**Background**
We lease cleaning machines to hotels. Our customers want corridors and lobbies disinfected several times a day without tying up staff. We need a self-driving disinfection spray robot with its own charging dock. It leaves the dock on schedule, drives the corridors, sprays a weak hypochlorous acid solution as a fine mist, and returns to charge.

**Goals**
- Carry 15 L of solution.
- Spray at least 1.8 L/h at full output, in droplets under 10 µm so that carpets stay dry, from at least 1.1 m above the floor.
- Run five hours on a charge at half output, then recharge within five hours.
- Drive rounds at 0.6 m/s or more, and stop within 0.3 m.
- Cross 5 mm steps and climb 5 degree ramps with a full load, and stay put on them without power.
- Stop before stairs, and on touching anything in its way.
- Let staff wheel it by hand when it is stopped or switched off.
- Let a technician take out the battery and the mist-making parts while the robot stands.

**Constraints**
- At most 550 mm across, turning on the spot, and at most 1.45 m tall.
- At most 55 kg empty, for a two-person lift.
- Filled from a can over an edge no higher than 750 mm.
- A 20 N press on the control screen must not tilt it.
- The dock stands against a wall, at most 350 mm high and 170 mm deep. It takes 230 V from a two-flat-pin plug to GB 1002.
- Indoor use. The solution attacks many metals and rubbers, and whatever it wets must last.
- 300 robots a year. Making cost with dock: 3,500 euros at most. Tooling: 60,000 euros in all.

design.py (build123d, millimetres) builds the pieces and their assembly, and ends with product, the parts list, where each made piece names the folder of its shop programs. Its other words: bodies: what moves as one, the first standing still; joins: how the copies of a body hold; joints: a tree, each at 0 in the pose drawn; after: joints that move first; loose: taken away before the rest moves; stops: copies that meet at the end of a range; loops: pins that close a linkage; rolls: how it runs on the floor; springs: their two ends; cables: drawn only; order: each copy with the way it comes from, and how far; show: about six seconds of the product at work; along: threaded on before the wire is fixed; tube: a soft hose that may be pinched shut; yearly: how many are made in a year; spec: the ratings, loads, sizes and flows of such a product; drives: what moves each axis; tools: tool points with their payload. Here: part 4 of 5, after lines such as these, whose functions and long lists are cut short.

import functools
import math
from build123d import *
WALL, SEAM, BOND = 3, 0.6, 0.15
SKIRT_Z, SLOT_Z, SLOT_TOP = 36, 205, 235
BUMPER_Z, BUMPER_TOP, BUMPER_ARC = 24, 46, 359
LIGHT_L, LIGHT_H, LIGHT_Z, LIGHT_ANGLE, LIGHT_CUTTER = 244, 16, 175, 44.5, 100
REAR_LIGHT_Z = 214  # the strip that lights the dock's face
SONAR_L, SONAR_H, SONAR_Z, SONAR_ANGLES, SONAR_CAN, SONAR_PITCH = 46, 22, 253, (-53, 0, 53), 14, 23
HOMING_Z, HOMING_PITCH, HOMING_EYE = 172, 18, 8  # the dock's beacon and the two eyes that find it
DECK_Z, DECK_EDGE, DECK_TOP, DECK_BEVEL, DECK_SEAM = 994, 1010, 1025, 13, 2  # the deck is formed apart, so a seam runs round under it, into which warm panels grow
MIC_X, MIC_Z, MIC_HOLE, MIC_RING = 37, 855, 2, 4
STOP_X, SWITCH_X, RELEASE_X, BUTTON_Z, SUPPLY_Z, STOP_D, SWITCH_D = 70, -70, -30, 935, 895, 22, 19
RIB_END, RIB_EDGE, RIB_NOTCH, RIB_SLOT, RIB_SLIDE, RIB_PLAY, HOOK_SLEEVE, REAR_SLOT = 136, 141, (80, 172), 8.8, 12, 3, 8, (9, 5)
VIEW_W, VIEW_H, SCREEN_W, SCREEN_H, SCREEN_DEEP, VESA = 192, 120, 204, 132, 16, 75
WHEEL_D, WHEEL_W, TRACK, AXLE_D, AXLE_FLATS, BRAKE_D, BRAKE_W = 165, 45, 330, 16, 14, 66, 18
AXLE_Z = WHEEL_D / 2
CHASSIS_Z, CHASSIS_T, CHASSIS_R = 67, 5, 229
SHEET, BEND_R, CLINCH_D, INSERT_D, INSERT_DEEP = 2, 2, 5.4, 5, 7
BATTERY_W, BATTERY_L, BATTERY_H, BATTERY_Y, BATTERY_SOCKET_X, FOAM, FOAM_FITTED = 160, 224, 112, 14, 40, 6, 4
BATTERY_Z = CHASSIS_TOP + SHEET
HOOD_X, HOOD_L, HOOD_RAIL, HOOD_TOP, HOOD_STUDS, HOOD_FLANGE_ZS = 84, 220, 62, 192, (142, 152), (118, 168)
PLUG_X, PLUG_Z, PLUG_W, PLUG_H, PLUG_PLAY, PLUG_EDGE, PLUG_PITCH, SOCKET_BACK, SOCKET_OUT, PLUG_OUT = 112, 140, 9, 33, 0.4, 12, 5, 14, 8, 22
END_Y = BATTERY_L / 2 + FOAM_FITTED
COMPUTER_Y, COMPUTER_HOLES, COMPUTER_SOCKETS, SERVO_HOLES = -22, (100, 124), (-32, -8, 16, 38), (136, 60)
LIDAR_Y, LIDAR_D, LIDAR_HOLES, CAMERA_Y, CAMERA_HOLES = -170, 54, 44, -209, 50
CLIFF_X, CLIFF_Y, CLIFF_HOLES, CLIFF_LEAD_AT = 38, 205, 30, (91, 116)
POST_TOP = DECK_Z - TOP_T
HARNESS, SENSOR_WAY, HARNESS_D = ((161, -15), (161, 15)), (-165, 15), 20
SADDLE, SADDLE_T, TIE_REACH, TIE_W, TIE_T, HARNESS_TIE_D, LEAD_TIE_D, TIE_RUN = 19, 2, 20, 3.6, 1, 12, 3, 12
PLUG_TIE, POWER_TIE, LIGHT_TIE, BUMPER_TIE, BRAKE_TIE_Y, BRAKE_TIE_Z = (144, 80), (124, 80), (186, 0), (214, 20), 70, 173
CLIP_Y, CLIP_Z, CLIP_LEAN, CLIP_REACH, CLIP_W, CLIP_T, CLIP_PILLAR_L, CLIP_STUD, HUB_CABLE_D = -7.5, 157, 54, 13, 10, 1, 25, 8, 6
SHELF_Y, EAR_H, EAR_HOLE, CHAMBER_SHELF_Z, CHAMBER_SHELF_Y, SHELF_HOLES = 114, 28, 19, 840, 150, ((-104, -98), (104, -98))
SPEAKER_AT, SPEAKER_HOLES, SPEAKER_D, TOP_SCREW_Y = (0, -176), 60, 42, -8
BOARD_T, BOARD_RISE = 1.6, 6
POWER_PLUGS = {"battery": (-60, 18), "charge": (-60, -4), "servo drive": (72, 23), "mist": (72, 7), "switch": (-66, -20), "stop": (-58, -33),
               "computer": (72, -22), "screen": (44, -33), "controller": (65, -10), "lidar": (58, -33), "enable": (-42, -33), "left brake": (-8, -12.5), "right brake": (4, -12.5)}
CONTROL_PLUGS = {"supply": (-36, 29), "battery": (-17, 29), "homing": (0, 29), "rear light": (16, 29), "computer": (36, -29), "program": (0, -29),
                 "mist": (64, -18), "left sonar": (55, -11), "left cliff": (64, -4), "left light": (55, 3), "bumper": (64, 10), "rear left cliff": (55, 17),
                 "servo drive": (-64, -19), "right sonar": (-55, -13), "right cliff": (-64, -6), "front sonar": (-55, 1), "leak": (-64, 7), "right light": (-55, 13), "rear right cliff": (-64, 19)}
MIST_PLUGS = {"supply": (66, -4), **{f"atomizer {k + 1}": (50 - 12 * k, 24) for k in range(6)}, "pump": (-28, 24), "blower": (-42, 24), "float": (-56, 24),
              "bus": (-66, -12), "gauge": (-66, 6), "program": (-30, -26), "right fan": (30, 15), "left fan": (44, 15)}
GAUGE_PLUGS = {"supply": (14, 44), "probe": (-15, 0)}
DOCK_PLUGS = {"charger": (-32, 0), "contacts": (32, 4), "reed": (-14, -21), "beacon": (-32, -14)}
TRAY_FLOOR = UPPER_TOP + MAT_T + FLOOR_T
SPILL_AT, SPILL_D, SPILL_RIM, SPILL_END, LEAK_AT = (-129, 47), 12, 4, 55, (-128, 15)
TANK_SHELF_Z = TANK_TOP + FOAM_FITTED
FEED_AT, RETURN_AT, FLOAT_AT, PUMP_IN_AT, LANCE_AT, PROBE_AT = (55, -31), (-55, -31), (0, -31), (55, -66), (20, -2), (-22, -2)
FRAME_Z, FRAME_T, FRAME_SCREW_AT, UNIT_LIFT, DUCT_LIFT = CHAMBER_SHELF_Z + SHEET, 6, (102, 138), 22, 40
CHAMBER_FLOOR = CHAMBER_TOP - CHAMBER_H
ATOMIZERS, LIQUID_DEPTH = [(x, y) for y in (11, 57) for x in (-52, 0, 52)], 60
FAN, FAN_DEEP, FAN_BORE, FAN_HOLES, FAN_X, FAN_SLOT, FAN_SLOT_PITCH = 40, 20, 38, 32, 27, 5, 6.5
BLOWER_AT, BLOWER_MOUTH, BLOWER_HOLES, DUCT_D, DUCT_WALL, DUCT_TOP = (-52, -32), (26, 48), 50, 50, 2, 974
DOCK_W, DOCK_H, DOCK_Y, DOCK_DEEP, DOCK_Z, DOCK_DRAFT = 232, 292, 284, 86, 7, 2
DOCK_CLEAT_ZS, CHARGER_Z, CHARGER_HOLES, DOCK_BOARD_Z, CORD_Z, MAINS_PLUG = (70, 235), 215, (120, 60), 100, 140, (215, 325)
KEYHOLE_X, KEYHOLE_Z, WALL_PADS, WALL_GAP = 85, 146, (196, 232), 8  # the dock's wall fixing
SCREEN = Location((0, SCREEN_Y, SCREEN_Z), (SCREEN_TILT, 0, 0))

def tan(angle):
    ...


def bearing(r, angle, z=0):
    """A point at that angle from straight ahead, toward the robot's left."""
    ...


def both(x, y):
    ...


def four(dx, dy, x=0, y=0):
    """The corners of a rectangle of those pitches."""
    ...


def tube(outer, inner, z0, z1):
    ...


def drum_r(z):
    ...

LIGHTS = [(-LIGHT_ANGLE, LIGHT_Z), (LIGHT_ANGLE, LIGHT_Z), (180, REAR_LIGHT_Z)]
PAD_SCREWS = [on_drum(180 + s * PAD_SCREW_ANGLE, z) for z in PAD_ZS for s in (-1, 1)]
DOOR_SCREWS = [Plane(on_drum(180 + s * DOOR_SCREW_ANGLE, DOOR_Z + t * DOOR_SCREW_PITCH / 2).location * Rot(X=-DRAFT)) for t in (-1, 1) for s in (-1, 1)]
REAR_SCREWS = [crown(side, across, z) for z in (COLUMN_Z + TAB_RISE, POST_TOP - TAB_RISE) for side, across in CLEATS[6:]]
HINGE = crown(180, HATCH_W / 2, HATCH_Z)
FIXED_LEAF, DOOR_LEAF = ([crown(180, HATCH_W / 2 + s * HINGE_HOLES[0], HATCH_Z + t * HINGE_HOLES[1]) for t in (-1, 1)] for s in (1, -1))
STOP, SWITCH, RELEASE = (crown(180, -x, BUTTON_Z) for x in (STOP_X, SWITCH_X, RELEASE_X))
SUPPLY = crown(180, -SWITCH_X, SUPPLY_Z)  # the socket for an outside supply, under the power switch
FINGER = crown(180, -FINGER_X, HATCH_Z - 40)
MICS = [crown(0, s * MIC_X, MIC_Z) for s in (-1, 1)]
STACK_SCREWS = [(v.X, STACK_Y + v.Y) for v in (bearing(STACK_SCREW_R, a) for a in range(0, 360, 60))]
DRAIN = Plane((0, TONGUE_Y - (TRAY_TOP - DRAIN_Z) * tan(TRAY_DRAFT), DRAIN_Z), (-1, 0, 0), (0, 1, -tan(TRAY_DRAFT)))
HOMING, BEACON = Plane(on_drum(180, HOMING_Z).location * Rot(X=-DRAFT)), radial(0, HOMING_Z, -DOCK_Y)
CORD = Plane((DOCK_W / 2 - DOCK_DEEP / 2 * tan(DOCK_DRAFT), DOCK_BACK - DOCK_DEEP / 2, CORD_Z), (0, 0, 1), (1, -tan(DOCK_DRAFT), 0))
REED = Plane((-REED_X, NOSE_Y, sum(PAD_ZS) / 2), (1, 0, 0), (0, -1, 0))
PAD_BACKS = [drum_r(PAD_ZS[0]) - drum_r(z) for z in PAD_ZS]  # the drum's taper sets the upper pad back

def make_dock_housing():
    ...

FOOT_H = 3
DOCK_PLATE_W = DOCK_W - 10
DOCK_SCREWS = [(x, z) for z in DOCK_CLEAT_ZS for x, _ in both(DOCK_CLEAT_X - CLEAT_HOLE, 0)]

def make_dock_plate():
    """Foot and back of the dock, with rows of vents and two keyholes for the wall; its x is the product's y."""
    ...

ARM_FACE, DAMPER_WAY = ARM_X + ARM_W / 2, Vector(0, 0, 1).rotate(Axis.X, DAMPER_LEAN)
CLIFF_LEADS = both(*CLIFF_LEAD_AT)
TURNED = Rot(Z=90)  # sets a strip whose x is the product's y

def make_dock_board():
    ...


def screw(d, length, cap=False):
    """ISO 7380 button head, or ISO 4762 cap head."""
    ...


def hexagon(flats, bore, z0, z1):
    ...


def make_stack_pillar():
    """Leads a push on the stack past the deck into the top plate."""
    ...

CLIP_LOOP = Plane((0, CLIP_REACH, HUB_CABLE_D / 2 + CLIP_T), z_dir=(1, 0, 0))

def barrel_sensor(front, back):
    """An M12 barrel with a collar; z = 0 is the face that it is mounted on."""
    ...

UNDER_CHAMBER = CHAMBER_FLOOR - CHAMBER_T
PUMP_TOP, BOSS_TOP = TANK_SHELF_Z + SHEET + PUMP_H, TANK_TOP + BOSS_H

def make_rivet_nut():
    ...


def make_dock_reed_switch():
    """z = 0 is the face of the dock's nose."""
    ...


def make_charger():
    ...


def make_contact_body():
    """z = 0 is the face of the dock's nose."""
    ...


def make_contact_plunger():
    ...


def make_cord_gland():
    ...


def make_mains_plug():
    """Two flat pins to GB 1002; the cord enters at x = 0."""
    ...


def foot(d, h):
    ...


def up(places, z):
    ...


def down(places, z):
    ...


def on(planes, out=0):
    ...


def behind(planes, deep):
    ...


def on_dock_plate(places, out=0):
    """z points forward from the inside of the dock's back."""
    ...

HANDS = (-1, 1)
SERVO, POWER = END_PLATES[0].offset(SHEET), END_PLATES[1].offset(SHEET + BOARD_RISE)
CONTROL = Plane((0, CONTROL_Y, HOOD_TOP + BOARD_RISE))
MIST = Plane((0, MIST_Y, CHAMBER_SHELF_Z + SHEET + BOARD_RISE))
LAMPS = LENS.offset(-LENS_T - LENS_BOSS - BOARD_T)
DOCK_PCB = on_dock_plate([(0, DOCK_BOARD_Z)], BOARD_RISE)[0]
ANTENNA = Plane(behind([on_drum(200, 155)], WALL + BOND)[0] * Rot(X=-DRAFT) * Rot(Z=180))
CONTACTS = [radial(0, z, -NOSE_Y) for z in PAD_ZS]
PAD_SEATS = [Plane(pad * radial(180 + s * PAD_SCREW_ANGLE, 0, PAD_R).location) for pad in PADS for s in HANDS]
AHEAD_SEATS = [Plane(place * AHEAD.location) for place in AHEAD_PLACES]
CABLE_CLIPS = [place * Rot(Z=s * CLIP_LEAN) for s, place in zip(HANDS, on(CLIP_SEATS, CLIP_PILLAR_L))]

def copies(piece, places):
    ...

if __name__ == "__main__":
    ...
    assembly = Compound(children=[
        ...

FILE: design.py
        *copies(make_rivet_nut(), up(STACK_SCREWS, DECK_TOP)),  # Stack rivet nut
        *copies(make_stack_pillar(), up(STACK_SCREWS, DECK_Z)),  # Stack pillar
        *copies(screw(4, 10), down(STACK_SCREWS, POST_TOP)),  # Stack screw
        # dock
        Location() * make_dock_housing(),  # Dock housing-1
        TURNED * make_dock_plate(),  # Dock plate-1
        *copies(foot(12, FOOT_H), up(four(DOCK_PLATE_W - 24, 58, 0, DOCK_Y + 46), FOOT_H)),  # Dock foot
        *copies(foot(20, WALL_GAP), on(on_dock_plate(four(*WALL_PADS, 0, DOCK_Z + DOCK_H / 2), -SHEET))),  # Wall pad
        BEACON.offset(0.15).location * barrel_sensor(7, 18),  # Dock beacon-1
        *copies(screw(5, 8), behind(on_dock_plate(DOCK_SCREWS), SHEET)),  # Dock screw
        *copies(make_charger(), on(on_dock_plate([(0, CHARGER_Z)]))),  # Charger
        *copies(screw(4, 8), behind(on_dock_plate(four(*CHARGER_HOLES, 0, CHARGER_Z)), SHEET)),  # Charger screw
        DOCK_PCB.location * make_dock_board(),  # Dock board-1
        *copies(make_contact_body(), on(CONTACTS)),  # Contact body
        *copies(make_contact_plunger(), [p.offset(back).location for p, back in zip(CONTACTS, PAD_BACKS)]),  # Contact plunger
        REED.location * make_dock_reed_switch(),  # Dock reed switch-1
        *copies(hexagon(13, 8, 0, 4), behind([REED], WALL)),  # Reed switch nut
        *copies(hexagon(18, 12, 0, 6), behind(CONTACTS, WALL)),  # Contact nut
        CORD.offset(-0.1).location * tube(21, 16, 0, 1.2),  # Gland washer-1
        CORD.offset(1).location * make_cord_gland(),  # Cord gland-1
        Pos(*MAINS_PLUG) * make_mains_plug(),  # Mains plug-1
        *copies(hexagon(20, 16, 0, 4), behind([CORD], WALL)),  # Gland nut
    ])


# ================================================================ the product
def thread(male, d, pitch, start, end):
    return {"male": male, "d": d, "pitch": pitch, "from": list(start), "to": list(end)}


def tapped_holes(d, pitch, places, z0, z1):
    return [thread(False, d, pitch, (x, y, z0), (x, y, z1)) for x, y in places]


def c(name, *numbers):
    """The names of copies; of the first one, if no number is given."""
    return [f"{name}-{k}" for k in numbers or (1,)]


def upto(name, last, first=1):
    return c(name, *range(first, last + 1))


def put(names, way=None, travel=None, **more):
    names = c(names) if isinstance(names, str) and names[0] != "@" else [names] if isinstance(names, str) else names
    return {"put": names, **({"from": list(way), "travel": travel} if way else {}), **more}


def group(name, *steps):
    return {"group": name, "steps": list(steps)}


def joined(kind, firsts, seconds):
    """Pairs copies off; a single second one stands for all."""
    return [[a, b, kind] for a, b in zip(firsts, seconds * len(firsts) if len(seconds) == 1 else seconds)]


def turning(name, on_body, at, axis, **more):
    return {"name": name, "type": "hinge", "on": on_body, "moves": name, "at": list(at), "axis": list(axis), **more}


AWAY = 600
BOSS_THREAD = [thread(True, 20, 1.5, (0, 0, -12), (0, 0, 0))]
UP, DOWN, FRONT, REAR, LEFT, RIGHT = (0, 0, 1), (0, 0, -1), (0, -1, 0), (0, 1, 0), (1, 0, 0), (-1, 0, 0)
WHEELS = [(1, "right", -1), (2, "left", 1)]
CASTER_NAMES = list(enumerate(("front right", "front left", "rear right", "rear left"), 1))
PANELS = [("Front panel", FRONT, LEFT), ("Left panel", LEFT, REAR), ("Right panel", RIGHT, REAR)]  # the way that each comes from, and the way that unhooks it
DOCK_COPIES = (c("Dock housing") + c("Dock plate") + upto("Dock foot", 4) + upto("Dock screw", 4) + c("Charger") + upto("Charger screw", 4) + c("Dock board") + upto("Board standoff", 12, 9)
               + upto("Board screw", 12, 9) + upto("Cleat", 12, 9) + upto("Cleat insert", 12, 9) + upto("Wall pad", 4) + c("Dock beacon") + c("Sensor nut", 3)
               + upto("Contact body", 2) + c("Dock reed switch") + c("Reed switch nut") + upto("Contact nut", 2) + c("Cord gland") + c("Gland washer") + c("Gland nut") + c("Mains plug"))


def hub(k):
    return c("Hub stator", k) + c("Hub brake", k) + c("Hub rotor", k) + c("Hub bearing", 2 * k - 1, 2 * k) + c("Tyre", k)


def damper(k):
    return c("Damper body", k) + c("Damper rod", k) + c("Damper spring", k) + c("Damper sleeve", k, k + 2)


def caster(k):
    return c("Caster plate", k) + c("Caster fork", k) + c("Caster wheel", k)


def drive_unit(k, hand, s):
    out, inward, pair = (s, 0, 0), (-s, 0, 0), (2 * k - 1, 2 * k)
    return [group(f"{hand} clevis", put(c("Clevis", k)), put(c("Clevis dowel", *pair), UP, 20)), put(f"@{hand} clevis", DOWN, 20), put(c("Clevis screw", *pair), UP, 30),
            group(f"{hand} drive", put(c("Drive arm", k)), put(c("Arm bush", pair[0]), RIGHT, 20), put(c("Arm bush", pair[1]), LEFT, 20),
                  put(damper(k), out, 20), put(c("Damper screw", k), out, 30), put(hub(k), out, 60), put(c("Axle cap", k), DOWN, 90), put(c("Axle screw", k, k + 2), DOWN, 90)),
            put(f"@{hand} drive", UP, 100), put(c("Pivot pin", k), inward, 60), put(c("Pin clip", k), DOWN, 25),
            put(c("Damper post", k), inward, 30), put(c("Damper post screw", *pair), DOWN, 90), put(c("Damper screw", k + 2), out, 80),
            *[put(c(name, k), out, 80) for name in ("Clip pillar", "Cable clip", "Clip screw")],
            group(f"{hand} tail", put(c("Caster seat", k)), put(caster(k + 2), DOWN, 20), put(c("Caster screw", 2 * k + 7, 2 * k + 8), DOWN, 80)),
            put(f"@{hand} tail", DOWN, 80), put(c("Tail screw", *pair), DOWN, 90)]


def panel_steps(k, name, way, unhook):
    inward = -Vector(way)
    extra = {"Front panel": [put(upto("Microphone", 2), inward, 70)],
             "Right panel": [put("Gauge lens", inward, 40), put("Gauge board", inward, 40), put(upto("Lens screw", 2), inward, 40)]}.get(name, [])
    return [group(name, put(name), put(c("Panel rib", 2 * k + 1, 2 * k + 2), inward, 80), put(c("Rib pad", 2 * k + 1, 2 * k + 2), UP, 30), *extra),
            put("@" + name, path=[list(Vector(unhook) * RIB_SLIDE), list(Vector(way) * 130)])]


def shelf_screws(first):
    return [put(c(name, k, k + 1), way, 120) for k, way in ((first, RIGHT), (first + 2, LEFT)) for name in ("Shelf washer", "Shelf screw")]


# Service: casters come off from below. Fuses, power board and harness plugs lie behind the service door, whose own leads lie in loops that let it come off by a hand's breadth,
# and then unplug at power board, homing receiver and antenna.
# With the rear end plate unplugged and out, the battery slides out there too.
# Four screws free the rear panel, and then the side panels and the front one unhook. With its leads, two hose clips and two screws undone and the duct pushed up,
# the mist unit lifts off its hoses and slides out rearward; that opens the way to pump, lance and probe.
# With the two harness plugs and the power board's stop, switch, mist and screen plugs pulled, and the eight screws of posts and pillars out from below,
# skirt and column lift off the chassis as one. Wheels, dampers, servo drive, computer, controller, lidar and camera then lie open, and are wired so too.
# Each cable is laid and plugged in before its cover goes on; the order lists no cables
ORDER = [
    put("Chassis"), put(upto("Cliff grommet", 2), UP, 20), put(upto("Cliff sensor", 2), DOWN, 80), put(upto("Cliff screw", 4), DOWN, 80), put(upto("Arm buffer", 2), UP, 20),
    *[step for wheel in WHEELS for step in drive_unit(*wheel)], *[put(caster(k), DOWN, 80) for k in (1, 2)], put(upto("Caster screw", 8), DOWN, 80),
    group("hood", put("Battery hood"), put(upto("Board standoff", 16, 13), DOWN, 20), put(upto("Clinch nut", 4), DOWN, 20),
          put(upto("Clinch nut", 8, 5), REAR, 20), put(upto("Clinch nut", 12, 9), FRONT, 20), put(upto("Hood stud", 4), UP, 20), put(upto("Harness socket", 2), REAR, 20),
          put(c("Lead tie", 4), RIGHT, 50), put(c("Lead tie", 5), LEFT, 50)),
    put("@hood", UP, 130), put(upto("Hood nut", 4), DOWN, 80),
    put("Computer", UP, 20), put(upto("Computer screw", 4), UP, 50), put("Controller board", UP, 50), put(upto("Board screw", 16, 13), UP, 50),
    group("front end", put("End plate"), put(upto("Clinch nut", 16, 13), REAR, 20), put("Foam pad", REAR, 20), put("Servo drive", FRONT, 20), put(upto("Servo drive screw", 4), FRONT, 50)),
    put("@front end", FRONT, 140), put(upto("End plate screw", 4), FRONT, 140),
    put("Speaker", UP, 160), put(upto("Speaker screw", 2), UP, 160),
    group("sensors", put("Sensor bracket"), put("Lidar scanner", UP, 20), put("Depth camera", UP, 80), put(upto("Sensor screw", 6), DOWN, 110)),
    put("@sensors", UP, 170), put(upto("Bracket screw", 4), UP, 180),
    put(upto("Base post", 6), UP, 170), put(upto("Base post screw", 6), DOWN, 90), put(upto("Skirt cushion", 6), UP, 20), put(upto("Skirt pillar", 2), UP, 170), put(upto("Pillar screw", 2), DOWN, 90),
    group("skirt", put("Skirt"),
          *[step for k, (angle, _) in enumerate(LIGHTS, 1) for step in (put(c("Diffuser", k), bearing(-1, angle), 60), put(c("Light strip", k), bearing(-1, angle), 60))],
          *[step for k, p in enumerate(DOOR_SCREWS, 1) for step in (put(c("Door cleat", k), -p.z_dir, 40), put(c("Small insert", k), p.z_dir, 20))],
          put("Bumper", DOWN, 30), put(upto("Harness tie", 3) + upto("Lead tie", 3), DOWN, 220)),
    put("@skirt", UP, 230), put(upto("Slot screw", 2), UP, 50),
    group("frame", put("Upper plate"), put(upto("Pillar stud", 8), DOWN, 20), put(upto("Harness grommet", 3), UP, 20),
          *[group(f"cliff eye {k}", put(c("Cliff bracket", k)), put(c("Front cliff sensor", k), p.z_dir, 40), put(c("Sensor nut", k), -p.z_dir, 40)) for k, p in enumerate(AHEAD_SEATS, 1)],
          put("@cliff eye 1", UP, 20), put("@cliff eye 2", UP, 20), put(upto("Cliff bracket screw", 4), UP, 50), put(upto("Shoulder pillar", 8), UP, 20), put(upto("Column post", 4), UP, 100), put(upto("Column post screw", 4), DOWN, 30)),
    put("@frame", UP, 30), put(upto("Base post screw", 12, 7), UP, 770), put("Tray mat", UP, 770),
    group("tray", put("Drip tray"), put("Spill pipe", DOWN, 20), put("Leak sensor", UP, 50), put(upto("Tank bearer", 2), UP, 50),
          put("Drain coupling", DRAIN.z_dir, 50), put("Drain nut", path=[list(DRAIN.z_dir * -40), [0, 0, 50]]),
          group("tank", put("Tank"), put(c("Filler neck") + upto("Tank boss", 3), UP, 30), put(c("Tank boss", 4), DOWN, 30), put(upto("Port seal", 3) + c("Bowl seal"), UP, 20),
                put("Return tail", UP, 50), put("Suction lance", UP, 370), put("Level probe", UP, 370), put(c("Port seal", 4), DOWN, 20), put("Drain elbow", DOWN, 30),
                group("drain line", put("Drain hose"), put(c("Drain hose clip", 1), -DRAIN.z_dir, 20), put(c("Drain hose clip", 2), DRAIN.z_dir, 20)), put("@drain line", DRAIN.z_dir, 60)),
          put("@tank", path=[list(DRAIN.z_dir * -25), [0, 0, 60]])),
    put("@tray", UP, 950),
    group("shoulder", put("Shoulder"), *[step for k, angle in enumerate(SONAR_ANGLES, 1) for step in (put(c("Sonar insert", k), bearing(-1, angle), 40), put(c("Sonar", k), bearing(-1, angle), 40))]),
    put("@shoulder", UP, 770), put(upto("Cleat screw", 6), UP, 30), put(upto("Slot nut", 4), UP, 420),
    group("tank shelf", put("Tank shelf"), put(upto("Clinch nut", 20, 17), DOWN, 20), put(c("Harness clip", 1, 2), LEFT, 20), put(c("Foam pad", 3, 4), DOWN, 20), put("Pump", UP, 40), put(upto("Pump screw", 4), UP, 80)),
    put("@tank shelf", UP, 430), *shelf_screws(1), put("Fill bowl", UP, 420), put("Filler sleeve", UP, 420), put("Filler cap", UP, 420),
    group("suction line", put("Suction hose"), put(c("Small hose clip", 1, 2), DOWN, 60)), put("@suction line", UP, 420),
    group("feed line", put("Feed hose"), put(c("Small hose clip", 3), DOWN, 20), put(c("Small hose clip", 4), UP, 20)), put("@feed line", UP, 420),
    group("return line", put("Return hose"), put(c("Large hose clip", 1), DOWN, 20), put(c("Large hose clip", 2), UP, 20)), put("@return line", UP, 420),
    put(upto("Slot nut", 8, 5), UP, 150),
    group("chamber shelf", put("Chamber shelf"), put(c("Harness clip", 3, 4), LEFT, 20),
          put(upto("Shelf grommet", 2), UP, 20), put(upto("Board standoff", 8, 5), DOWN, 20), put("Mist board", UP, 40), put(upto("Board screw", 8, 5), UP, 40)),
    put("@chamber shelf", UP, 170), *shelf_screws(5),
    put("Top plate", UP, 60), put(upto("Column post screw", 8, 5), UP, 70),
    group("deck", put("Deck"), put(upto("Cleat", 8), DOWN, 20), put(upto("Cleat insert", 8), DOWN, 20),
          put("Bezel gasket", Plane(SCREEN).z_dir, 20), group("screen", put("Touch screen"), put("Bezel", Plane(SCREEN).z_dir, 20)), put("@screen", Plane(SCREEN).z_dir, 50),
          group("bracket", put("Screen bracket"), put(c("Clinch nut", 25, 26), UP, 20)), put("@bracket", DOWN, 80), put(upto("Screen screw", 2), -Plane(SCREEN).z_dir, 70),
          group("stack", put("Stack"), put(upto("Stack rivet nut", 6), DOWN, 90)),
          put("@stack", UP, 120), put(upto("Stack pillar", 6), DOWN, 90)),
    put("@deck", UP, 150), put(c("Screen screw", 3, 4) + upto("Stack screw", 6), path=[[0, 0, -170], [0, 260, 0]]), put(upto("Hook sleeve", 6), DOWN, 100), put(upto("Hook screw", 6), DOWN, 100),
    group("duct", put("Mist duct"), put("Duct collar", DOWN, 30), put("Duct cuff", UP, 30)), put("@duct", path=[[0, 0, -30], [0, 200, 0]]),
    *[step for k, p in enumerate(REAR_SCREWS, 1) for step in (group(f"tab {k}", put(c("Rear tab", k)), put(c("Clinch nut", 20 + k), -p.z_dir, 40)), put(f"@tab {k}", REAR, 100))],
    put(c("Tab screw", 1, 2), UP, 20), put(c("Tab screw", 3, 4), DOWN, 20),
    group("mist unit", put("Chamber frame"),
          group("chamber", put("Chamber"), put("Standpipe", DOWN, 80), put(upto("Large seal", 6) + c("Small seal", 1), DOWN, 40), put(upto("Atomizer", 6) + c("Feed fitting"), DOWN, 50),
                put(upto("Large ring nut", 6) + c("Small ring nut", 1), UP, 120), put(c("Small seal", 2), UP, 120), put("Float switch", UP, 130), put(c("Small ring nut", 2), DOWN, 50),
                group("shroud", put("Sink shroud"), put(upto("Sink fan", 2), UP, 50), put(upto("Fan screw", 4), REAR, 20)), put("@shroud", DOWN, 50), put(upto("Shroud screw", 4), DOWN, 20)),
          put("@chamber", UP, 150), put("Lid gasket", UP, 20),
          group("lid", put("Chamber lid"), put("Guide plate", DOWN, 20), put("Lid seal", UP, 20), put(c("Small insert", 5, 6), UP, 20), put("Blower", UP, 20), put(upto("Blower screw", 2), UP, 110)),
          put("@lid", UP, 40), put(upto("Lid sleeve", 8), UP, 120), put(upto("Lid screw", 8), UP, 130)),
    put("@mist unit", path=[[0, 0, UNIT_LIFT], [0, 280, 0]], aside={name: [0, 0, DUCT_LIFT] for name in c("Mist duct") + c("Duct collar") + c("Duct cuff")}), put(upto("Frame screw", 2), DOWN, 100),
    *[step for k, words in enumerate(PANELS) for step in panel_steps(k, *words)],
    group("rear panel", put("Rear panel"), put("Stop button", STOP.z_dir, 60), put("Stop button nut", -STOP.z_dir, 60), put("Power switch", SWITCH.z_dir, 60), put("Power switch nut", -SWITCH.z_dir, 60),
          put("Brake release button", RELEASE.z_dir, 60), put("Brake release nut", -RELEASE.z_dir, 60),
          put("Supply socket", SUPPLY.z_dir, 60), put("Supply socket nut", -SUPPLY.z_dir, 60), put("Magnet catch", FRONT, 60),
          group("hatch", put("Hatch"), put("Finger pull", FINGER.z_dir, 30), put("Strike plate", FRONT, 20), put("Filter mat", FRONT, 30)), put("@hatch", REAR, 40), put(c("Fixed hinge leaf") + c("Hatch hinge leaf"), HINGE.z_dir, 40),
          *[step for k, p in enumerate(FIXED_LEAF + DOOR_LEAF, 1) for step in (put(c("Hinge screw", k), p.z_dir, 40), put(c("Hinge nut", k), -p.z_dir, 60))]),
    put("@rear panel", REAR, 120), *[put(c("Rear panel screw", k), p.z_dir, 80) for k, p in enumerate(REAR_SCREWS, 1)],
    put("Battery", REAR, 350),
    group("rear end", put(c("End plate", 2)), put(upto("Board standoff", 4), FRONT, 20), put(c("Foam pad", 2), FRONT, 20), put("Power board", REAR, 20), put(upto("Board screw", 4), REAR, 40)),
    put("@rear end", REAR, 120), put(upto("End plate screw", 8, 5), REAR, 120), put(upto("Harness plug", 2), REAR, 120),
    group("door", put("Service door"), put(upto("Charging pad", 2), REAR, 20), put("Dock magnet", FRONT, 60), put("Homing receiver", -HOMING.z_dir, 60), put("Antenna", ANTENNA.z_dir, 60),
          *[step for k, p in enumerate(PAD_SCREWS, 1) for step in (put(c("Pad sleeve", k), -p.z_dir, 60), put(c("Pad screw", k), p.z_dir, 20), put(c("Pad nut", k), -p.z_dir, 60))]),
    put("@door", REAR, 60), *[put(c("Door screw", k), p.z_dir, 60) for k, p in enumerate(DOOR_SCREWS, 1)],
    group("dock", put("Dock plate"), put(upto("Board standoff", 12, 9), REAR, 20), put(upto("Dock foot", 4), DOWN, 10), put(upto("Wall pad", 4), REAR, 10), put("Charger", FRONT, 90), put(upto("Charger screw", 4), REAR, 20),
          put("Dock board", FRONT, 90), put(upto("Board screw", 12, 9), FRONT, 90),
          group("dock housing", put("Dock housing"), put(upto("Cleat", 12, 9), REAR, 20), put(upto("Cleat insert", 12, 9), REAR, 20), put("Dock beacon", FRONT, 50), put(c("Sensor nut", 3), REAR, 130),
                *[put(c("Contact body", k) + c("Contact plunger", k), FRONT, 50) for k in (1, 2)], put(upto("Contact nut", 2), REAR, 130),
                put("Dock reed switch", FRONT, 40), put("Reed switch nut", REAR, 130), put("Gland washer", CORD.z_dir, 20), put("Cord gland", CORD.z_dir, 20), put("Gland nut", -CORD.z_dir, 20)),
          put("@dock housing", FRONT, 100), put(upto("Dock screw", 4), REAR, 20)),
    put("@dock", REAR, 60), put("Mains plug", UP, 30),
]

JOINS = [
    # clinched into the sheet after coating
    *joined("press", upto("Board standoff", 4), c("End plate", 2)), *joined("press", upto("Board standoff", 16, 13) + upto("Hood stud", 4), c("Battery hood")),
    *joined("press", upto("Board standoff", 8, 5), c("Chamber shelf")), *joined("press", upto("Board standoff", 12, 9), c("Dock plate")),
    *joined("press", upto("Clinch nut", 26), c("Battery hood") * 12 + c("End plate") * 4 + c("Tank shelf") * 4 + upto("Rear tab", 4) + c("Screen bracket") * 2),
    *joined("press", upto("Pillar stud", 8), c("Upper plate")),
    # pressed, pushed or snapped in
    *joined("press", upto("Arm bush", 4), c("Drive arm", 1, 1, 2, 2)), *joined("snap", upto("Pin clip", 2), upto("Pivot pin", 2)), ["Finger pull-1", "Hatch-1", "snap"],
    *joined("press", upto("Clevis dowel", 4), c("Clevis", 1, 1, 2, 2)), *joined("press", upto("Skirt cushion", 6), upto("Base post", 6)),
    *joined("snap", upto("Harness socket", 2), c("Battery hood")), *joined("snap", upto("Harness plug", 2), upto("Harness socket", 2)),
    *joined("snap", upto("Harness grommet", 3), c("Upper plate")), *joined("snap", upto("Cliff grommet", 2), c("Chassis")), *joined("snap", upto("Shelf grommet", 2), c("Chamber shelf")),
    # self-adhesive pads, feet and tapes
    *joined("glue", upto("Foam pad", 4), upto("End plate", 2) + c("Tank shelf", 1, 1)), *joined("glue", upto("Dock foot", 4) + upto("Wall pad", 4), c("Dock plate")), ["Filter mat-1", "Hatch-1", "glue"],
    *joined("glue", upto("Harness clip", 4), c("Tank shelf") * 2 + c("Chamber shelf") * 2),
    *joined("glue", upto("Harness tie", 3) + upto("Lead tie", 3), c("Skirt")), *joined("glue", c("Lead tie", 4, 5), c("Battery hood")),
    ["Tray mat-1", "Upper plate-1", "glue"], ["Drip tray-1", "Tray mat-1", "glue"], ["Strike plate-1", "Hatch-1", "glue"], ["Touch screen-1", "Bezel-1", "glue"], *joined("glue", c("Bezel") + c("Deck"), c("Bezel gasket")),
    # bonded to the formed covers and their inserts
    *joined("glue", upto("Diffuser", 3) + upto("Door cleat", 4) + c("Bumper"), c("Skirt")), *joined("glue", upto("Light strip", 3), upto("Diffuser", 3)),
    *joined("glue", upto("Sonar insert", 3), c("Shoulder")), *joined("glue", upto("Sonar", 3), upto("Sonar insert", 3)),
    *joined("glue", upto("Panel rib", 6), [f"{name}-1" for name, *_ in PANELS for _ in (1, 2)]), *joined("glue", upto("Cleat", 8), c("Deck")),
    *joined("glue", upto("Rib pad", 6), c("Panel rib", 2, 2, 4, 4, 6, 6)),
    *joined("glue", upto("Cleat", 12, 9), c("Dock housing")), *joined("glue", upto("Tank bearer", 2) + c("Spill pipe"), c("Drip tray")),
    *joined("glue", upto("Microphone", 2), c("Front panel")), ["Gauge lens-1", "Right panel-1", "glue"], ["Magnet catch-1", "Rear panel-1", "glue"],
    *joined("glue", c("Dock magnet") + c("Homing receiver") + c("Antenna"), c("Service door")), ["Leak sensor-1", "Drip tray-1", "glue"],
    # knurled inserts are melted in
    *joined("press", upto("Cleat insert", 12), upto("Cleat", 12)), *joined("press", upto("Small insert", 6), upto("Door cleat", 4) + c("Chamber lid") * 2),
    # spin welds on the tank; hot-air welds on lid and duct, and round the standpipe under the well
    *joined("weld", c("Filler neck") + upto("Tank boss", 4), c("Tank")), ["Guide plate-1", "Chamber lid-1", "weld"], ["Duct collar-1", "Mist duct-1", "weld"], ["Standpipe-1", "Chamber-1", "weld"],
    # hoses on their tails, whose barbs are drawn smooth
    *joined("press", c("Suction hose", 1, 1) + c("Feed hose", 1, 1) + c("Return hose", 1, 1), c("Suction lance") + c("Pump", 1, 1) + c("Feed fitting") + c("Return tail") + c("Standpipe")),
    *joined("clamp", upto("Small hose clip", 4) + upto("Large hose clip", 2), c("Suction hose", 1, 1) + c("Feed hose", 1, 1) + c("Return hose", 1, 1)),
    *joined("press", c("Drain elbow") + c("Drain coupling"), c("Drain hose")), *joined("clamp", upto("Drain hose clip", 2), c("Drain hose")),
    # the rivet nuts seal by a ring under their heads, and bulge behind the wall; they are drawn straight
    *joined("crimp", upto("Stack rivet nut", 6), c("Stack")),
    # the duct's cuff slides on the stack's spout, and the duct is pushed into the lid's seal as far as its collar
    *joined("press", c("Duct cuff") + c("Lid seal") + c("Mist duct"), c("Mist duct") + c("Chamber lid") + c("Lid seal")),
]


def lead(d, *corners, body="frame", leaves=None, finish="black rubber"):
    """A cable along those corners, each rounded to four diameters where there is room; its first point may lie on another body."""
    points = [Vector(p) for p in corners]
    runs = [b - a for a, b in zip(points, points[1:])]
    ways = [r.normalized() for r in runs]
    backs = [0, *(4 * d * tan(a.get_angle(b) / 2) for a, b in zip(ways, ways[1:])), 0]
    fits = [min(1, (r.length - 0.5) / max(backs[k] + backs[k + 1], 0.1)) for k, r in enumerate(runs)]
    through = [(points[0], ways[0])]
    for k in range(1, len(runs)):
        back = backs[k] * min(fits[k - 1], fits[k])
        through += [(points[k] - ways[k - 1] * back, ways[k - 1]), (points[k] + ways[k] * back, ways[k])]
    through.append((points[-1], ways[-1]))
    if leaves:  # its whole first bend hangs free
        del through[1:3]
    return {"d": d, "finish": finish, "through": [[leaves if leaves and not k else body, [round(v, 2) for v in p], [round(v, 4) for v in way]] for k, (p, way) in enumerate(through)]}


def twin(d, across, *corners, **words):
    """The two cores of a twin lead, so far to each side."""
    return [lead(d, *(Vector(p) + Vector(across) * s for p in corners), finish=finish, **words) for s, finish in zip(HANDS, ("black rubber", RED))]


def plug(plane, place, out, face=BOARD_T, pole=0):
    """The two first corners of a lead that leaves a board; a single wire leaves by the pole that lies so far from the plug's middle."""
    return [plane.from_local_coords((place[0], place[1] + pole, z)) for z in (face, out)]


def at_power(name, y, pole=0):
    return plug(POWER, POWER_PLUGS[name], y - POWER.origin.Y, pole=pole)


def at_controller(name, z, x=None):
    """Up from the plug, and then sideways as far as x."""
    corners = plug(CONTROL, CONTROL_PLUGS[name], z - CONTROL.origin.Z)
    return corners + [(x, corners[0].Y, z)] * bool(x)


def at_mist(name, z):
    return plug(MIST, MIST_PLUGS[name], z - MIST.origin.Z)


def at_computer(side, k, x):
    return [(side * v, COMPUTER_Y + COMPUTER_SOCKETS[k], HOOD_TOP + 16) for v in (64, x)]


def at_servo(lane, z):
    return [(x, SERVO.origin.Y - 19, z) for x in (lane, math.copysign(64, lane))]


def at_screen(x, z):
    socket, below = (Plane(SCREEN).from_local_coords((x, 0, -SCREEN_DEEP - deep)) for deep in (5, 26))
    return [(x, below.Y, z), below, socket]


def through(hole, dx, dy, z0, z1):
    return [(hole[0] + dx, hole[1] + dy, z) for z in (z0, z1)]


def round_posts(side, angle, z):
    """Forward round the outside of the column's posts, as far as that angle."""
    return [bearing(RING_R, side * a, z) for a in range(88, angle + 8, -13)] + [bearing(RING_R, side * angle, z)]


def tied(tie, side=1, d=HARNESS_TIE_D, angle=0):
    """Forward through a tie under the skirt's roof. One lead of a bundle lies against the strap, at that angle outward from its bottom."""
    off = bearing((HARNESS_TIE_D - d) / 2, angle)
    return [(side * (tie[0] + off.X), tie[1] + run, TIE_Z + off.Y) for run in (TIE_RUN, -TIE_RUN)]


def parted(d, side, pole, inner, *outer, **words):
    """The two lengths of a lead that is parted at a harness plug: from the chassis to the socket, and from the plug round its loop and up to its tie in the part that lifts off."""
    x, face, z = side * PLUG_X, BATTERY_Y + END_Y, pole_z(pole)
    loop = [(x, face + PLUG_OUT, z), (x, LOOP_Y, z), (side * LOOP_X, LOOP_Y, z), (side * LOOP_X, face + (pole - 1) * PLUG_PITCH, z), *tied(PLUG_TIE, side, d, TIE_LANES[side][pole])]
    return [lead(d, *inner, (x, max(Vector(inner[-1]).Y, 56), z), (x, face - SOCKET_BACK, z), **words), lead(d, *loop, *outer, **words)]


def pole_z(pole):
    return PLUG_Z + (pole - 2.5) * PLUG_PITCH


def to_socket(name, side):
    return at_controller(name, 216, side * PLUG_X)


def sonar_lead(name, angle, side, pole, dx, dy, z, *way):
    return parted(3, side, pole, to_socket(f"{name} sonar", side), *way, *through(SENSOR_WAYS[side], dx, dy, pole_z(pole) + LOOP_RISE, z), *round_posts(side, abs(angle), z),
                  bearing(RING_R, angle, SONAR_Z), bearing(drum_r(SONAR_Z) - 20, angle, SONAR_Z))


def cliff_lead(hand, side, pole, seat, dx, dy):
    return parted(3, side, pole, to_socket(f"{hand} cliff", side), *through(SENSOR_WAYS[side], dx, dy, pole_z(pole) + LOOP_RISE, 292), *round_posts(side, 38, 292),
                  bearing(158, side * 27, 292), seat.offset(-40).origin, seat.offset(-24).origin, finish=GREY)


def atomizer_lead(k, side, dx, dy, level, *way):
    return lead(3.2, *at_mist(f"atomizer {k}", level), *through(SHELF_HOLES[side > 0], dx, dy, level, way[0][2]), *way)


TIE_Z, TIE_LANES = SLOT_TOP - WALL - TIE_REACH, {-1: (-30, 30, 90, -90, 150, -150), 1: (30, -30, -90, -150, 90, 150)}

LOOP_X, LOOP_Y, LOOP_RISE, HOOD_LANE_Z, BRAKE_TOP = PLUG_TIE[0], 169, TIE_Z - PLUG_Z, HOOD_TOP + 4, AXLE_Z + BRAKE_D / 2
HUB_LANE_X, RING_R, SINK_Z, STRIP_R = ARM_FACE + CLIP_PILLAR_L + CLIP_LOOP.origin.Z, 199, UNDER_CHAMBER - 12, drum_r(LIGHT_Z - 4) - 5.7
SENSOR_WAYS, BATTERY_SOCKETS = {-1: SENSOR_WAY, 1: HARNESS[1]}, (BATTERY_Y + BATTERY_L / 2 + 3, BATTERY_Z + BATTERY_H - 7)
ATOMIZER_FRONT, ATOMIZER_REAR = ATOMIZERS[0][1], ATOMIZERS[-1][1]
XT30_POLE, XT60_POLE = 2.5, 3.6
RED, GREY = "#b3261e rubber", "grey rubber"
# Rails
#   29.2 V 8 A    dock charger, through the dock board's fuse and reed relay, the contacts, the pads and the power board's fuse and ideal diode to the battery
#   25.6 V 30 A   battery, through the main fuse on the power board
#   25.6 V 15 A   twice, each with its fuse, behind the precharged stop relay: servo drive with both brakes (8 A, 16 at peak), and mist board (7 A)
#   25.6 V 1.1 A  ahead of power switch and relay, through the release button and a resettable fuse: both brakes (0.8 A)
#   12 V 5 A      converter on the power board, behind the power switch and its fuse; 3.2 A at most go to computer, screen, lidar, controller board, front cliff sensors and light strips
#   5 V           regulators on controller and mist board: sonars, rear cliff sensors, homing receiver, leak sensor and logic; the servo drive feeds the encoders, the computer the camera
# Brakes: each coil has its lead to the power board, where either the drive's brake output (in the enable cable) or the release button feeds it through a diode.
#   While that button is held the robot can be wheeled, stopped or switched off as it may be. It shuts down with a tenth of its charge left, which keeps the release alive.
#   With the battery out or cut off, an outside 24 V supply of 1 A or more in the supply socket feeds that button through a diode on the power board; a second diode keeps it off the battery.
# Stop: one contact of the button takes the drive's enable away, so that it brakes; the other drops the relay, which cuts drives and mist about a second later.
#   The controller reads the relay's output, and enables nothing if it has stuck. Bumper and cliff sensors stop the drive through the controller.
# Speeds: the motors reach 1.56 m/s, from which a stop at 2 m/s2 takes 0.6 m. Rounds are driven at 0.7 m/s at most, and then stop within 0.2 m, delay included. It starts at 0.5 m/s2, and reverses at 0.15 m/s.
# Docking: the homing receiver steers by the dock's beacon, and the robot stops when the controller reads voltage on the pads. The battery's gauge is on the controller's bus.
# Atomizers with the fans of their sinks, pump, blower and float switch: mist board. Level probe: gauge board. Microphones: the screen's computer. Speaker and antenna: the navigation computer.
# But for the two harness plugs, plugs and ring lugs at the ends of the cables are left undrawn
CABLES = [
    # supply; the charging pads' leads have a service loop, as have those of homing receiver and antenna
    *[lead(4.5, (BATTERY_SOCKET_X + XT60_POLE * s, *BATTERY_SOCKETS), (BATTERY_SOCKET_X + XT60_POLE * s, y, BATTERY_SOCKETS[1]), *at_power("battery", y, XT60_POLE * s)[::-1], finish=finish)
      for s, y, finish in ((-1, 176, "black rubber"), (1, 168, RED))],
    *[lead(3.5, *at_power("charge", 186, XT30_POLE * s), *loop, p.offset(-30).origin, p.offset(-14).origin, finish=finish)
      for s, p, finish, *loop in ((-1, PAD_SEATS[0], "black rubber", (60, 186, 88), (-30, 176, 80), (-30, 204, 95)), (1, PAD_SEATS[2], RED, (-40, 182, 150), (-40, 204, 125)))],
    lead(6, *at_power("servo drive", 166), (-76, 166, HOOD_LANE_Z), (-76, -108, HOOD_LANE_Z), (-110, -123, 170), *at_servo(-110, 138), finish=RED),
    lead(6, *at_power("mist", 200), (-40, 196, 170), (-10, 186, 200), (84, 186, 200), (121, 130, 210), *tied(POWER_TIE, 1, 6, -60), (122, 16, 208), *through(HARNESS[0], -3, -3.5, 208, 915), *at_mist("supply", 915)[::-1], finish=RED),
    lead(4, *at_power("computer", 164), (-92, 164, 130), (-92, 164, 180), (-102, 120, 184), *at_computer(-1, 3, 102)[::-1]),
    lead(4, *at_power("controller", 168), (-36, 168, 130), (-36, 168, 218), *at_controller("supply", 218)[::-1]),
    lead(3.5, *at_power("lidar", 174), (-14, 174, 104), (-14, 174, 190), (74, 174, 190), (74, 130, HOOD_LANE_Z), (74, -100, HOOD_LANE_Z), (74, -140, 182), (74, LIDAR_Y - 3, 180), (31, LIDAR_Y - 3, 180)),
    lead(3.5, *at_power("screen", 162), (-20, 162, 112), (-20, 162, 208), (66, 162, 208), (104, 132, 186), *tied(POWER_TIE, 1, 3.5, 45), (127, 24, 202), *through(HARNESS[0], 3, 4.5, 202, 960), *at_screen(88, 960)),
    # stop circuit and brakes
    lead(4.5, *at_power("stop", 170), (92, 170, 112), (92, 170, 184), (128, 120, 200), *tied(POWER_TIE, 1, 4.5, 110), (131, 27, 213), *through(HARNESS[1], -4.5, -2, 213, BUTTON_Z), STOP.offset(-75).origin, STOP.offset(-42).origin),
    lead(4, *at_power("switch", 162), (86, 162, 126), (86, 162, 218), (124, 120, 218), *tied(POWER_TIE, 1, 4, 180), (126, 4, 218), *through(HARNESS[1], 1, -5.5, 218, 950), (-50, 50, 950), SWITCH.offset(-65).origin, SWITCH.offset(-32).origin),
    *twin(1.5, (0, 0, 0.8), *(SWITCH.from_local_coords((-5, 0, -deep)) for deep in (32, 44)), *(RELEASE.offset(-deep).origin for deep in (46, 32))),
    *twin(1.5, SWITCH.x_dir * 0.8, *(SWITCH.from_local_coords((0, -5, -deep)) for deep in (32, 44)), *(SUPPLY.offset(-deep).origin for deep in (46, 32))),
    lead(3, *at_power("enable", 178), (80, 178, 110), (80, 178, 186), (79, 130, HOOD_LANE_Z), (79, -104, HOOD_LANE_Z), (100, -123, 176), *at_servo(100, 146), finish=GREY),
    *[lead(3, (s * 128, 0, BRAKE_TOP), (s * 128, 0, 156), *((s * (HOOD_X + TIE_REACH), y, BRAKE_TIE_Z) for y in (BRAKE_TIE_Y - TIE_RUN, 124)), (s * 98, 156, BRAKE_TIE_Z),
           (s * 98, 198, 150), (s * 98, 198, 116), *at_power(f"{hand} brake", 198)[::-1], leaves=f"{hand} arm")
      for _, hand, s in WHEELS],
    # drives; each cable leans away from its tyre, and arches over from the rocker to its clip, outside the damper
    *[lead(HUB_CABLE_D, (s * 136, 0, BRAKE_TOP), (s * 120, -14, 192), (CABLE_CLIPS[k - 1] * Pos(CLIP_LOOP.origin + (s * 35, 0, 0))).position, *at_servo(s * HUB_LANE_X, 116), leaves=f"{hand} arm") for k, hand, s in WHEELS],
    lead(3, *at_controller("servo drive", 216), (-69, 40, 216), (-69, 36, HOOD_LANE_Z), (-69, -112, HOOD_LANE_Z), (-88, -123, 174), *at_servo(-88, 148), finish=GREY),
    # data
    lead(3, (-BATTERY_SOCKET_X, *BATTERY_SOCKETS), (-BATTERY_SOCKET_X, 146, BATTERY_SOCKETS[1]), (CONTROL_PLUGS["battery"][0], 146, 218), *at_controller("battery", 218)[::-1], finish=GREY),
    lead(3, *at_controller("computer", 216, 86), *at_computer(1, 3, 86)[::-1], finish=GREY),
    *parted(4, 1, 0, at_computer(1, 2, PLUG_X), (176, 30, pole_z(0) + LOOP_RISE), *through(HARNESS[0], 4.5, -2.5, pole_z(0) + LOOP_RISE, 968), *at_screen(80, 968), finish=GREY),
    *parted(3, 1, 1, to_socket("mist", 1), *through(HARNESS[0], -4, 4, pole_z(1) + LOOP_RISE, 935), *at_mist("bus", 935)[::-1], finish=GREY),
    lead(4, *at_computer(1, 0, 77), (77, -80, 204), (56, -104, 198), (56, LIDAR_Y + 3, 174), (31, LIDAR_Y + 3, 174), finish=GREY),
    lead(4, *at_computer(1, 1, 83), (83, -84, 203), (66, -106, 198), (66, -150, 192), (66, CAMERA_Y + 1, 177), (40, CAMERA_Y + 1, 177), finish=GREY),
    # sensors and lights of the base
    *sonar_lead("right", SONAR_ANGLES[0], -1, 0, 4.5, -2.5, 276), *sonar_lead("front", SONAR_ANGLES[1], -1, 2, -4.5, -2.5, 284, (-176, 44, pole_z(2) + LOOP_RISE)), *sonar_lead("left", SONAR_ANGLES[2], 1, 2, 4.5, 2, 280),
    *cliff_lead("right", -1, 1, AHEAD_SEATS[0], -1, 5.5), *cliff_lead("left", 1, 3, AHEAD_SEATS[1], -1, 5.5),
    *[lead(2.5, *at_controller(f"rear {hand} cliff", 216, x), *through((x, y), 0, 0, 190, CHASSIS_Z - 9), (s * CLIFF_X, y, CHASSIS_Z - 9), (s * CLIFF_X, CLIFF_Y - 9, CHASSIS_Z - 9), finish=GREY)
      for (_, hand, s), (x, y) in zip(WHEELS, CLIFF_LEADS)],
    *parted(2.5, -1, 3, to_socket("leak", -1), *through(SENSOR_WAY, 4, 4, pole_z(3) + LOOP_RISE, 291), (*LEAK_AT, 291), (*LEAK_AT, TRAY_FLOOR + 12), finish=GREY),
    *parted(2.5, 1, 5, to_socket("bumper", 1), *tied(BUMPER_TIE), bearing(229, 86, 150), *(bearing(r, 86, z) for r, z in ((231, 100), (231, 60), (233.4, BUMPER_TOP - 4))), finish=GREY),
    *[length for _, hand, s in WHEELS for length in parted(3, s, 4, to_socket(f"{hand} light", s), *tied(LIGHT_TIE, s), (s * 172, -100, LIGHT_Z), *(bearing(r, s * 48, LIGHT_Z) for r in (200, STRIP_R)))],
    *parted(3, -1, 5, [*at_controller("rear light", 225), (-20, 104, 225), (-PLUG_X, 104, 225)], (-LOOP_X + 28, 64, 222), (-LOOP_X + 30, 150, 226), (-16, 200, REAR_LIGHT_Z), bearing(STRIP_R - 0.7, 184, REAR_LIGHT_Z)),
    lead(3, *at_controller("homing", 222), (0, 170, 222), (56, 170, 222), (56, 200, 222), (0, 200, 222), (0, 200, HOMING_Z), HOMING.offset(-WALL - 17).origin, finish=GREY),
    # mist unit
    atomizer_lead(1, 1, -4.5, 0, 872, (12, -56, SINK_Z - 4), (12, ATOMIZER_FRONT - 22, SINK_Z - 4)),
    atomizer_lead(2, 1, 0, 4.5, 877, (104, ATOMIZER_FRONT, SINK_Z), (74, ATOMIZER_FRONT, SINK_Z)),
    atomizer_lead(3, 1, 4.5, 0, 882, (108.5, ATOMIZER_REAR, SINK_Z), (74, ATOMIZER_REAR, SINK_Z)),
    atomizer_lead(4, -1, -4.5, 0, 902, (-108.5, 94, SINK_Z - 4), (0, 94, SINK_Z - 4), (0, ATOMIZER_REAR + 22, SINK_Z - 4)),
    atomizer_lead(5, -1, 0, 4.5, 897, (-104, ATOMIZER_REAR, SINK_Z), (-74, ATOMIZER_REAR, SINK_Z)),
    atomizer_lead(6, -1, 4.5, 0, 892, (-99.5, ATOMIZER_FRONT, SINK_Z), (-74, ATOMIZER_FRONT, SINK_Z)),
    *[lead(2.5, *at_mist(f"{hand} fan", level), *through(SHELF_HOLES[s > 0], s * 4.5, -4.5, level, SINK_Z - 10), (s * 108.5, 104, SINK_Z - 10), (s * 84, 104, SINK_Z), (s * (FAN_X + FAN / 2), 104, SINK_Z))
      for (_, hand, s), level in zip(WHEELS, (909, 894))],
    lead(3.5, *at_mist("pump", 868), (-20, -108, 887), *through(SHELF_HOLES[1], 0, -4.5, 887, 700), *((FEED_AT[0], -138, z) for z in (670, TANK_SHELF_Z + SHEET + 44))),
    lead(3, *at_mist("blower", 880), (MIST_PLUGS["blower"][0], BLOWER_AT[1] - 27, 880)),
    *twin(1.5, (0.6, -0.6, 0), *at_mist("float", 872), *through(SHELF_HOLES[0], 0, -4.5, 872, 715), (*FLOAT_AT, 715), (*FLOAT_AT, CHAMBER_FLOOR - 12)),
    lead(3, *at_mist("gauge", 921), *plug(LAMPS, GAUGE_PLUGS["supply"], -28, 0)[::-1]),
    lead(5, *plug(LAMPS, GAUGE_PLUGS["probe"], -22, 0), (-146, 10, 640), (*PROBE_AT, 640), (*PROBE_AT, BOSS_TOP + 14), finish=GREY),
    # voice
    *[core for m, x, z in zip(MICS, (62, 71), (977, 973)) for core in twin(1.5, (1.1, 0, 0), m.from_local_coords((0, 5, -8.6)), m.from_local_coords((0, z - MIC_Z, -8.6)), *at_screen(x, z))],
    *twin(1.5, (0.7, 0.7, -0.7), (0, SPEAKER_AT[1] + 14, 86), (0, -152, 86), (0, -140, 76), (0, -128, 76), (-56, -128, 76), (-56, -141, 76), (-56, -141, 197), (-56, -96, 197), (-72, -76, 206), *at_computer(-1, 0, 72)[::-1]),
    lead(1.8, *(ANTENNA.from_local_coords((0, 24, z)) for z in (4, 30)), (-26, 180, 184), (-26, 176, 204), (-86, 176, 204), (-86, 130, 204), (-86, 30, 202), *at_computer(-1, 2, 86)[::-1]),
    # dock; its mains cord is 1.8 m long and plugged into the wall, but is drawn short and lying on the floor
    lead(7, (MAINS_PLUG[0], MAINS_PLUG[1], 7), (172, MAINS_PLUG[1], 7), *(CORD.offset(out).origin for out in (57.5, -54.5)), (60, CORD.offset(-54.5).origin.Y, CHARGER_Z - 45), body="dock", finish="white rubber"),
    lead(5, (-32, 333, CHARGER_Z - 45), *plug(DOCK_PCB, DOCK_PLUGS["charger"], 31)[::-1], body="dock", finish=RED),
    # As on the robot's pads, the lower contact is minus and the upper one plus. Minus is the plug's upper pole, so one lead passes before the other.
    *[lead(3.5, *plug(DOCK_PCB, DOCK_PLUGS["contacts"], out, pole=XT30_POLE * s), p.offset(-58).origin, p.offset(-34).origin, body="dock", finish=finish)
      for s, out, p, finish in ((1, 46, CONTACTS[0], "black rubber"), (-1, 36, CONTACTS[1], RED))],
    *twin(1.5, (1.25, 0, 0), *plug(DOCK_PCB, DOCK_PLUGS["reed"], 40), REED.offset(-45).origin, REED.offset(-20).origin, body="dock"),
    lead(2.5, *plug(DOCK_PCB, DOCK_PLUGS["beacon"], 50), (-32, 313, 150), *(BEACON.offset(-deep).origin for deep in (29, 18)), body="dock", finish=GREY),
]

HUB_MOTOR = "brushless hub servo motor 24 V 150 W, 165 x 45, 4.7 N m, with 1024-line encoder and spring-applied brake 3 N m"
DAMPER = "coil-over oil damper 100 x 18 with eye sleeves, stroke 15, 3 N s/mm; spring 4 N/mm, 59 free and 50 fitted"
HARNESS_PLUG = "keyed latching connector, 20 poles at 3 pitch, 5 A"
CABLE_TIE = "cable tie 3.6 on a self-adhesive stand-off saddle 19 x 19"
product = {
    "name": "Hotel disinfection spray robot",
    "yearly": 300,
    "pieces": {
        "Chassis": {"folder": "chassis", "material": "mild steel S235", "finish": "dark grey paint"},
        "Caster plate": {"bought": "swivel castor 50 mm, 35 kg", "finish": "zinc steel", "material": "steel", "grams": 60},
        "Caster fork": {"bought": "swivel castor 50 mm, 35 kg", "finish": "zinc steel", "material": "steel", "grams": 65},
        "Caster wheel": {"bought": "swivel castor 50 mm, 35 kg", "finish": "dark grey plastic", "material": "polyurethane", "grams": 45},
        "Caster screw": {"bought": "ISO7380 M5x8"},
        "Caster seat": {"folder": "caster_seat", "material": "mild steel S235", "finish": "zinc steel"},
        "Tail screw": {"bought": "ISO7380 M5x16"},
        "Cliff sensor": {"bought": "infrared cliff sensor 5 V", "finish": "black plastic", "material": "ABS", "grams": 8},
        "Cliff screw": {"bought": "ISO7380 M4x6"},
        "Cliff grommet": {"bought": "rubber grommet 8 x 5", "finish": "black rubber", "material": "rubber", "grams": 1},
        "Clevis": {"folder": "clevis", "material": "aluminium 6061-T6", "finish": "aluminium"},
        "Clevis dowel": {"bought": "ISO2338 4x12"},
        "Clevis screw": {"bought": "ISO7380 M5x16"},
        "Drive arm": {"folder": "drive_arm", "material": "aluminium 6061-T6", "finish": "aluminium"},
        "Arm bush": {"bought": "flanged plain bush 8 x 10 x 10", "finish": "#d9c98a plastic", "material": "acetal (POM)", "grams": 1},
        "Pivot pin": {"folder": "pivot_pin", "material": "stainless steel 303", "finish": "stainless steel"},
        "Pin clip": {"bought": "DIN6799 6"},
        "Hub stator": {"bought": HUB_MOTOR, "finish": "steel", "material": "steel", "grams": 1350},
        "Hub brake": {"bought": HUB_MOTOR, "finish": "zinc steel", "material": "steel", "grams": 340},
        "Hub rotor": {"bought": HUB_MOTOR, "finish": "black paint", "material": "aluminium", "grams": 950},
        "Hub bearing": {"bought": HUB_MOTOR, "finish": "steel", "material": "steel", "grams": 39},
        "Tyre": {"bought": HUB_MOTOR, "finish": "black rubber", "material": "rubber", "grams": 330},
        "Axle cap": {"folder": "axle_cap", "material": "mild steel S235", "finish": "zinc steel"},
        "Axle screw": {"bought": "ISO4762 M5x25"},
        "Arm buffer": {"bought": "rubber buffer 15 x 8 with steel stud M4 x 6", "finish": "black rubber", "material": "rubber NR", "grams": 4, "threads": [thread(True, 4, 0.7, (0, 0, -6), (0, 0, 0))]},
        "Damper post": {"folder": "damper_post", "material": "mild steel S235", "finish": "zinc steel"},
        "Damper post screw": {"bought": "ISO7380 M5x16"},
        "Damper body": {"bought": DAMPER, "finish": "aluminium", "material": "aluminium", "grams": 16},
        "Damper rod": {"bought": DAMPER, "finish": "steel", "material": "steel", "grams": 14},
        "Damper spring": {"bought": DAMPER, "finish": "blackened steel", "material": "spring steel", "grams": 15},
        "Damper sleeve": {"bought": DAMPER, "finish": "steel", "material": "steel", "grams": 5},
        "Damper screw": {"bought": "ISO7380 M5x25"},
        "Clip pillar": {"bought": "hexagon standoff M4 x 25, female, with stud M4 x 8", "finish": "zinc steel", "material": "steel", "grams": 8,
                        "threads": [thread(False, 4, 0.7, (0, 0, CLIP_PILLAR_L), (0, 0, CLIP_PILLAR_L - 10)), thread(True, 4, 0.7, (0, 0, -CLIP_STUD), (0, 0, 0))]},
        "Cable clip": {"bought": "P-clip for cable 6, M4", "finish": "black plastic", "material": "PA6", "grams": 1},
        "Clip screw": {"bought": "ISO7380 M4x8"},
        "Battery": {"bought": "LiFePO4 battery pack 25.6 V 30 Ah with BMS protection, thermistor and RS485 fuel gauge", "finish": "#24508c plastic", "material": "ABS", "grams": 6800},
        "Battery hood": {"folder": "battery_hood", "material": "steel DC01", "finish": "dark grey paint"},
        "Hood stud": {"bought": "STUD M5x16"},
        "Hood nut": {"bought": "ISO7040 M5"},
        "Harness socket": {"bought": "panel socket of a " + HARNESS_PLUG, "finish": "black plastic", "material": "PA6", "grams": 7},
        "Harness plug": {"bought": "cable plug of a " + HARNESS_PLUG, "finish": "black plastic", "material": "PA6", "grams": 6},
        "End plate": {"folder": "end_plate", "material": "steel DC01", "finish": "dark grey paint"},
        "End plate screw": {"bought": "ISO7380 M4x6"},
        "Foam pad": {"folder": "foam_pad", "material": "foam", "finish": "black foam"},
        "Clinch nut": {"bought": "CLINCH M4"},
        "Computer": {"bought": "fanless navigation computer 12 V 15 W with inertial unit", "finish": "black paint", "material": "aluminium", "grams": 620},
        "Computer screw": {"bought": "ISO7380 M4x6"},
        "Servo drive": {"bought": "two-channel servo driver 24 V 2 x 15 A with brake outputs, RS485", "finish": "black paint", "material": "aluminium", "grams": 430},
        "Servo drive screw": {"bought": "ISO7380 M4x6"},
        "Board standoff": {"bought": "STANDOFF M3x8"},
        "Power board": {"folder": "power_board", "material": "FR4", "finish": "green"},
        "Controller board": {"folder": "controller_board", "material": "FR4", "finish": "green"},
        "Board screw": {"bought": "ISO7380 M3x6"},
        "Speaker": {"bought": "loudspeaker 4 ohm 3 W", "finish": "black plastic", "material": "steel", "grams": 45},
        "Speaker screw": {"bought": "ISO7380 M4x6"},
        "Sensor bracket": {"folder": "sensor_bracket", "material": "steel DC01", "finish": "dark grey paint"},
        "Lidar scanner": {"bought": "time-of-flight lidar scanner 12 V 3 W, 25 m", "finish": "black plastic", "material": "PC", "grams": 190, "threads": tapped_holes(4, 0.7, four(LIDAR_HOLES, LIDAR_HOLES), 0, 8)},
        "Depth camera": {"bought": "USB depth camera 5 V 2 W", "finish": "black plastic", "material": "aluminium", "grams": 75, "threads": tapped_holes(4, 0.7, both(CAMERA_HOLES / 2, 0), 0, 8)},
        "Sensor screw": {"bought": "ISO7380 M4x8"},
        "Bracket screw": {"bought": "ISO7380 M5x8"},
        "Base post": {"folder": "base_post", "material": "aluminium 6061-T6", "finish": "aluminium"},
        "Base post screw": {"bought": "ISO7380 M6x16"},
        "Skirt cushion": {"bought": "rubber washer 13.5 x 22 x 3", "finish": "black rubber", "material": "rubber EPDM", "grams": 1},
        "Skirt pillar": {"bought": "hexagon standoff M5 x 130, female both ends", "finish": "aluminium", "material": "aluminium", "grams": 16, "threads": [thread(False, 5, 0.8, (0, 0, 0), (0, 0, 14)), thread(False, 5, 0.8, (0, 0, 130), (0, 0, 116))]},
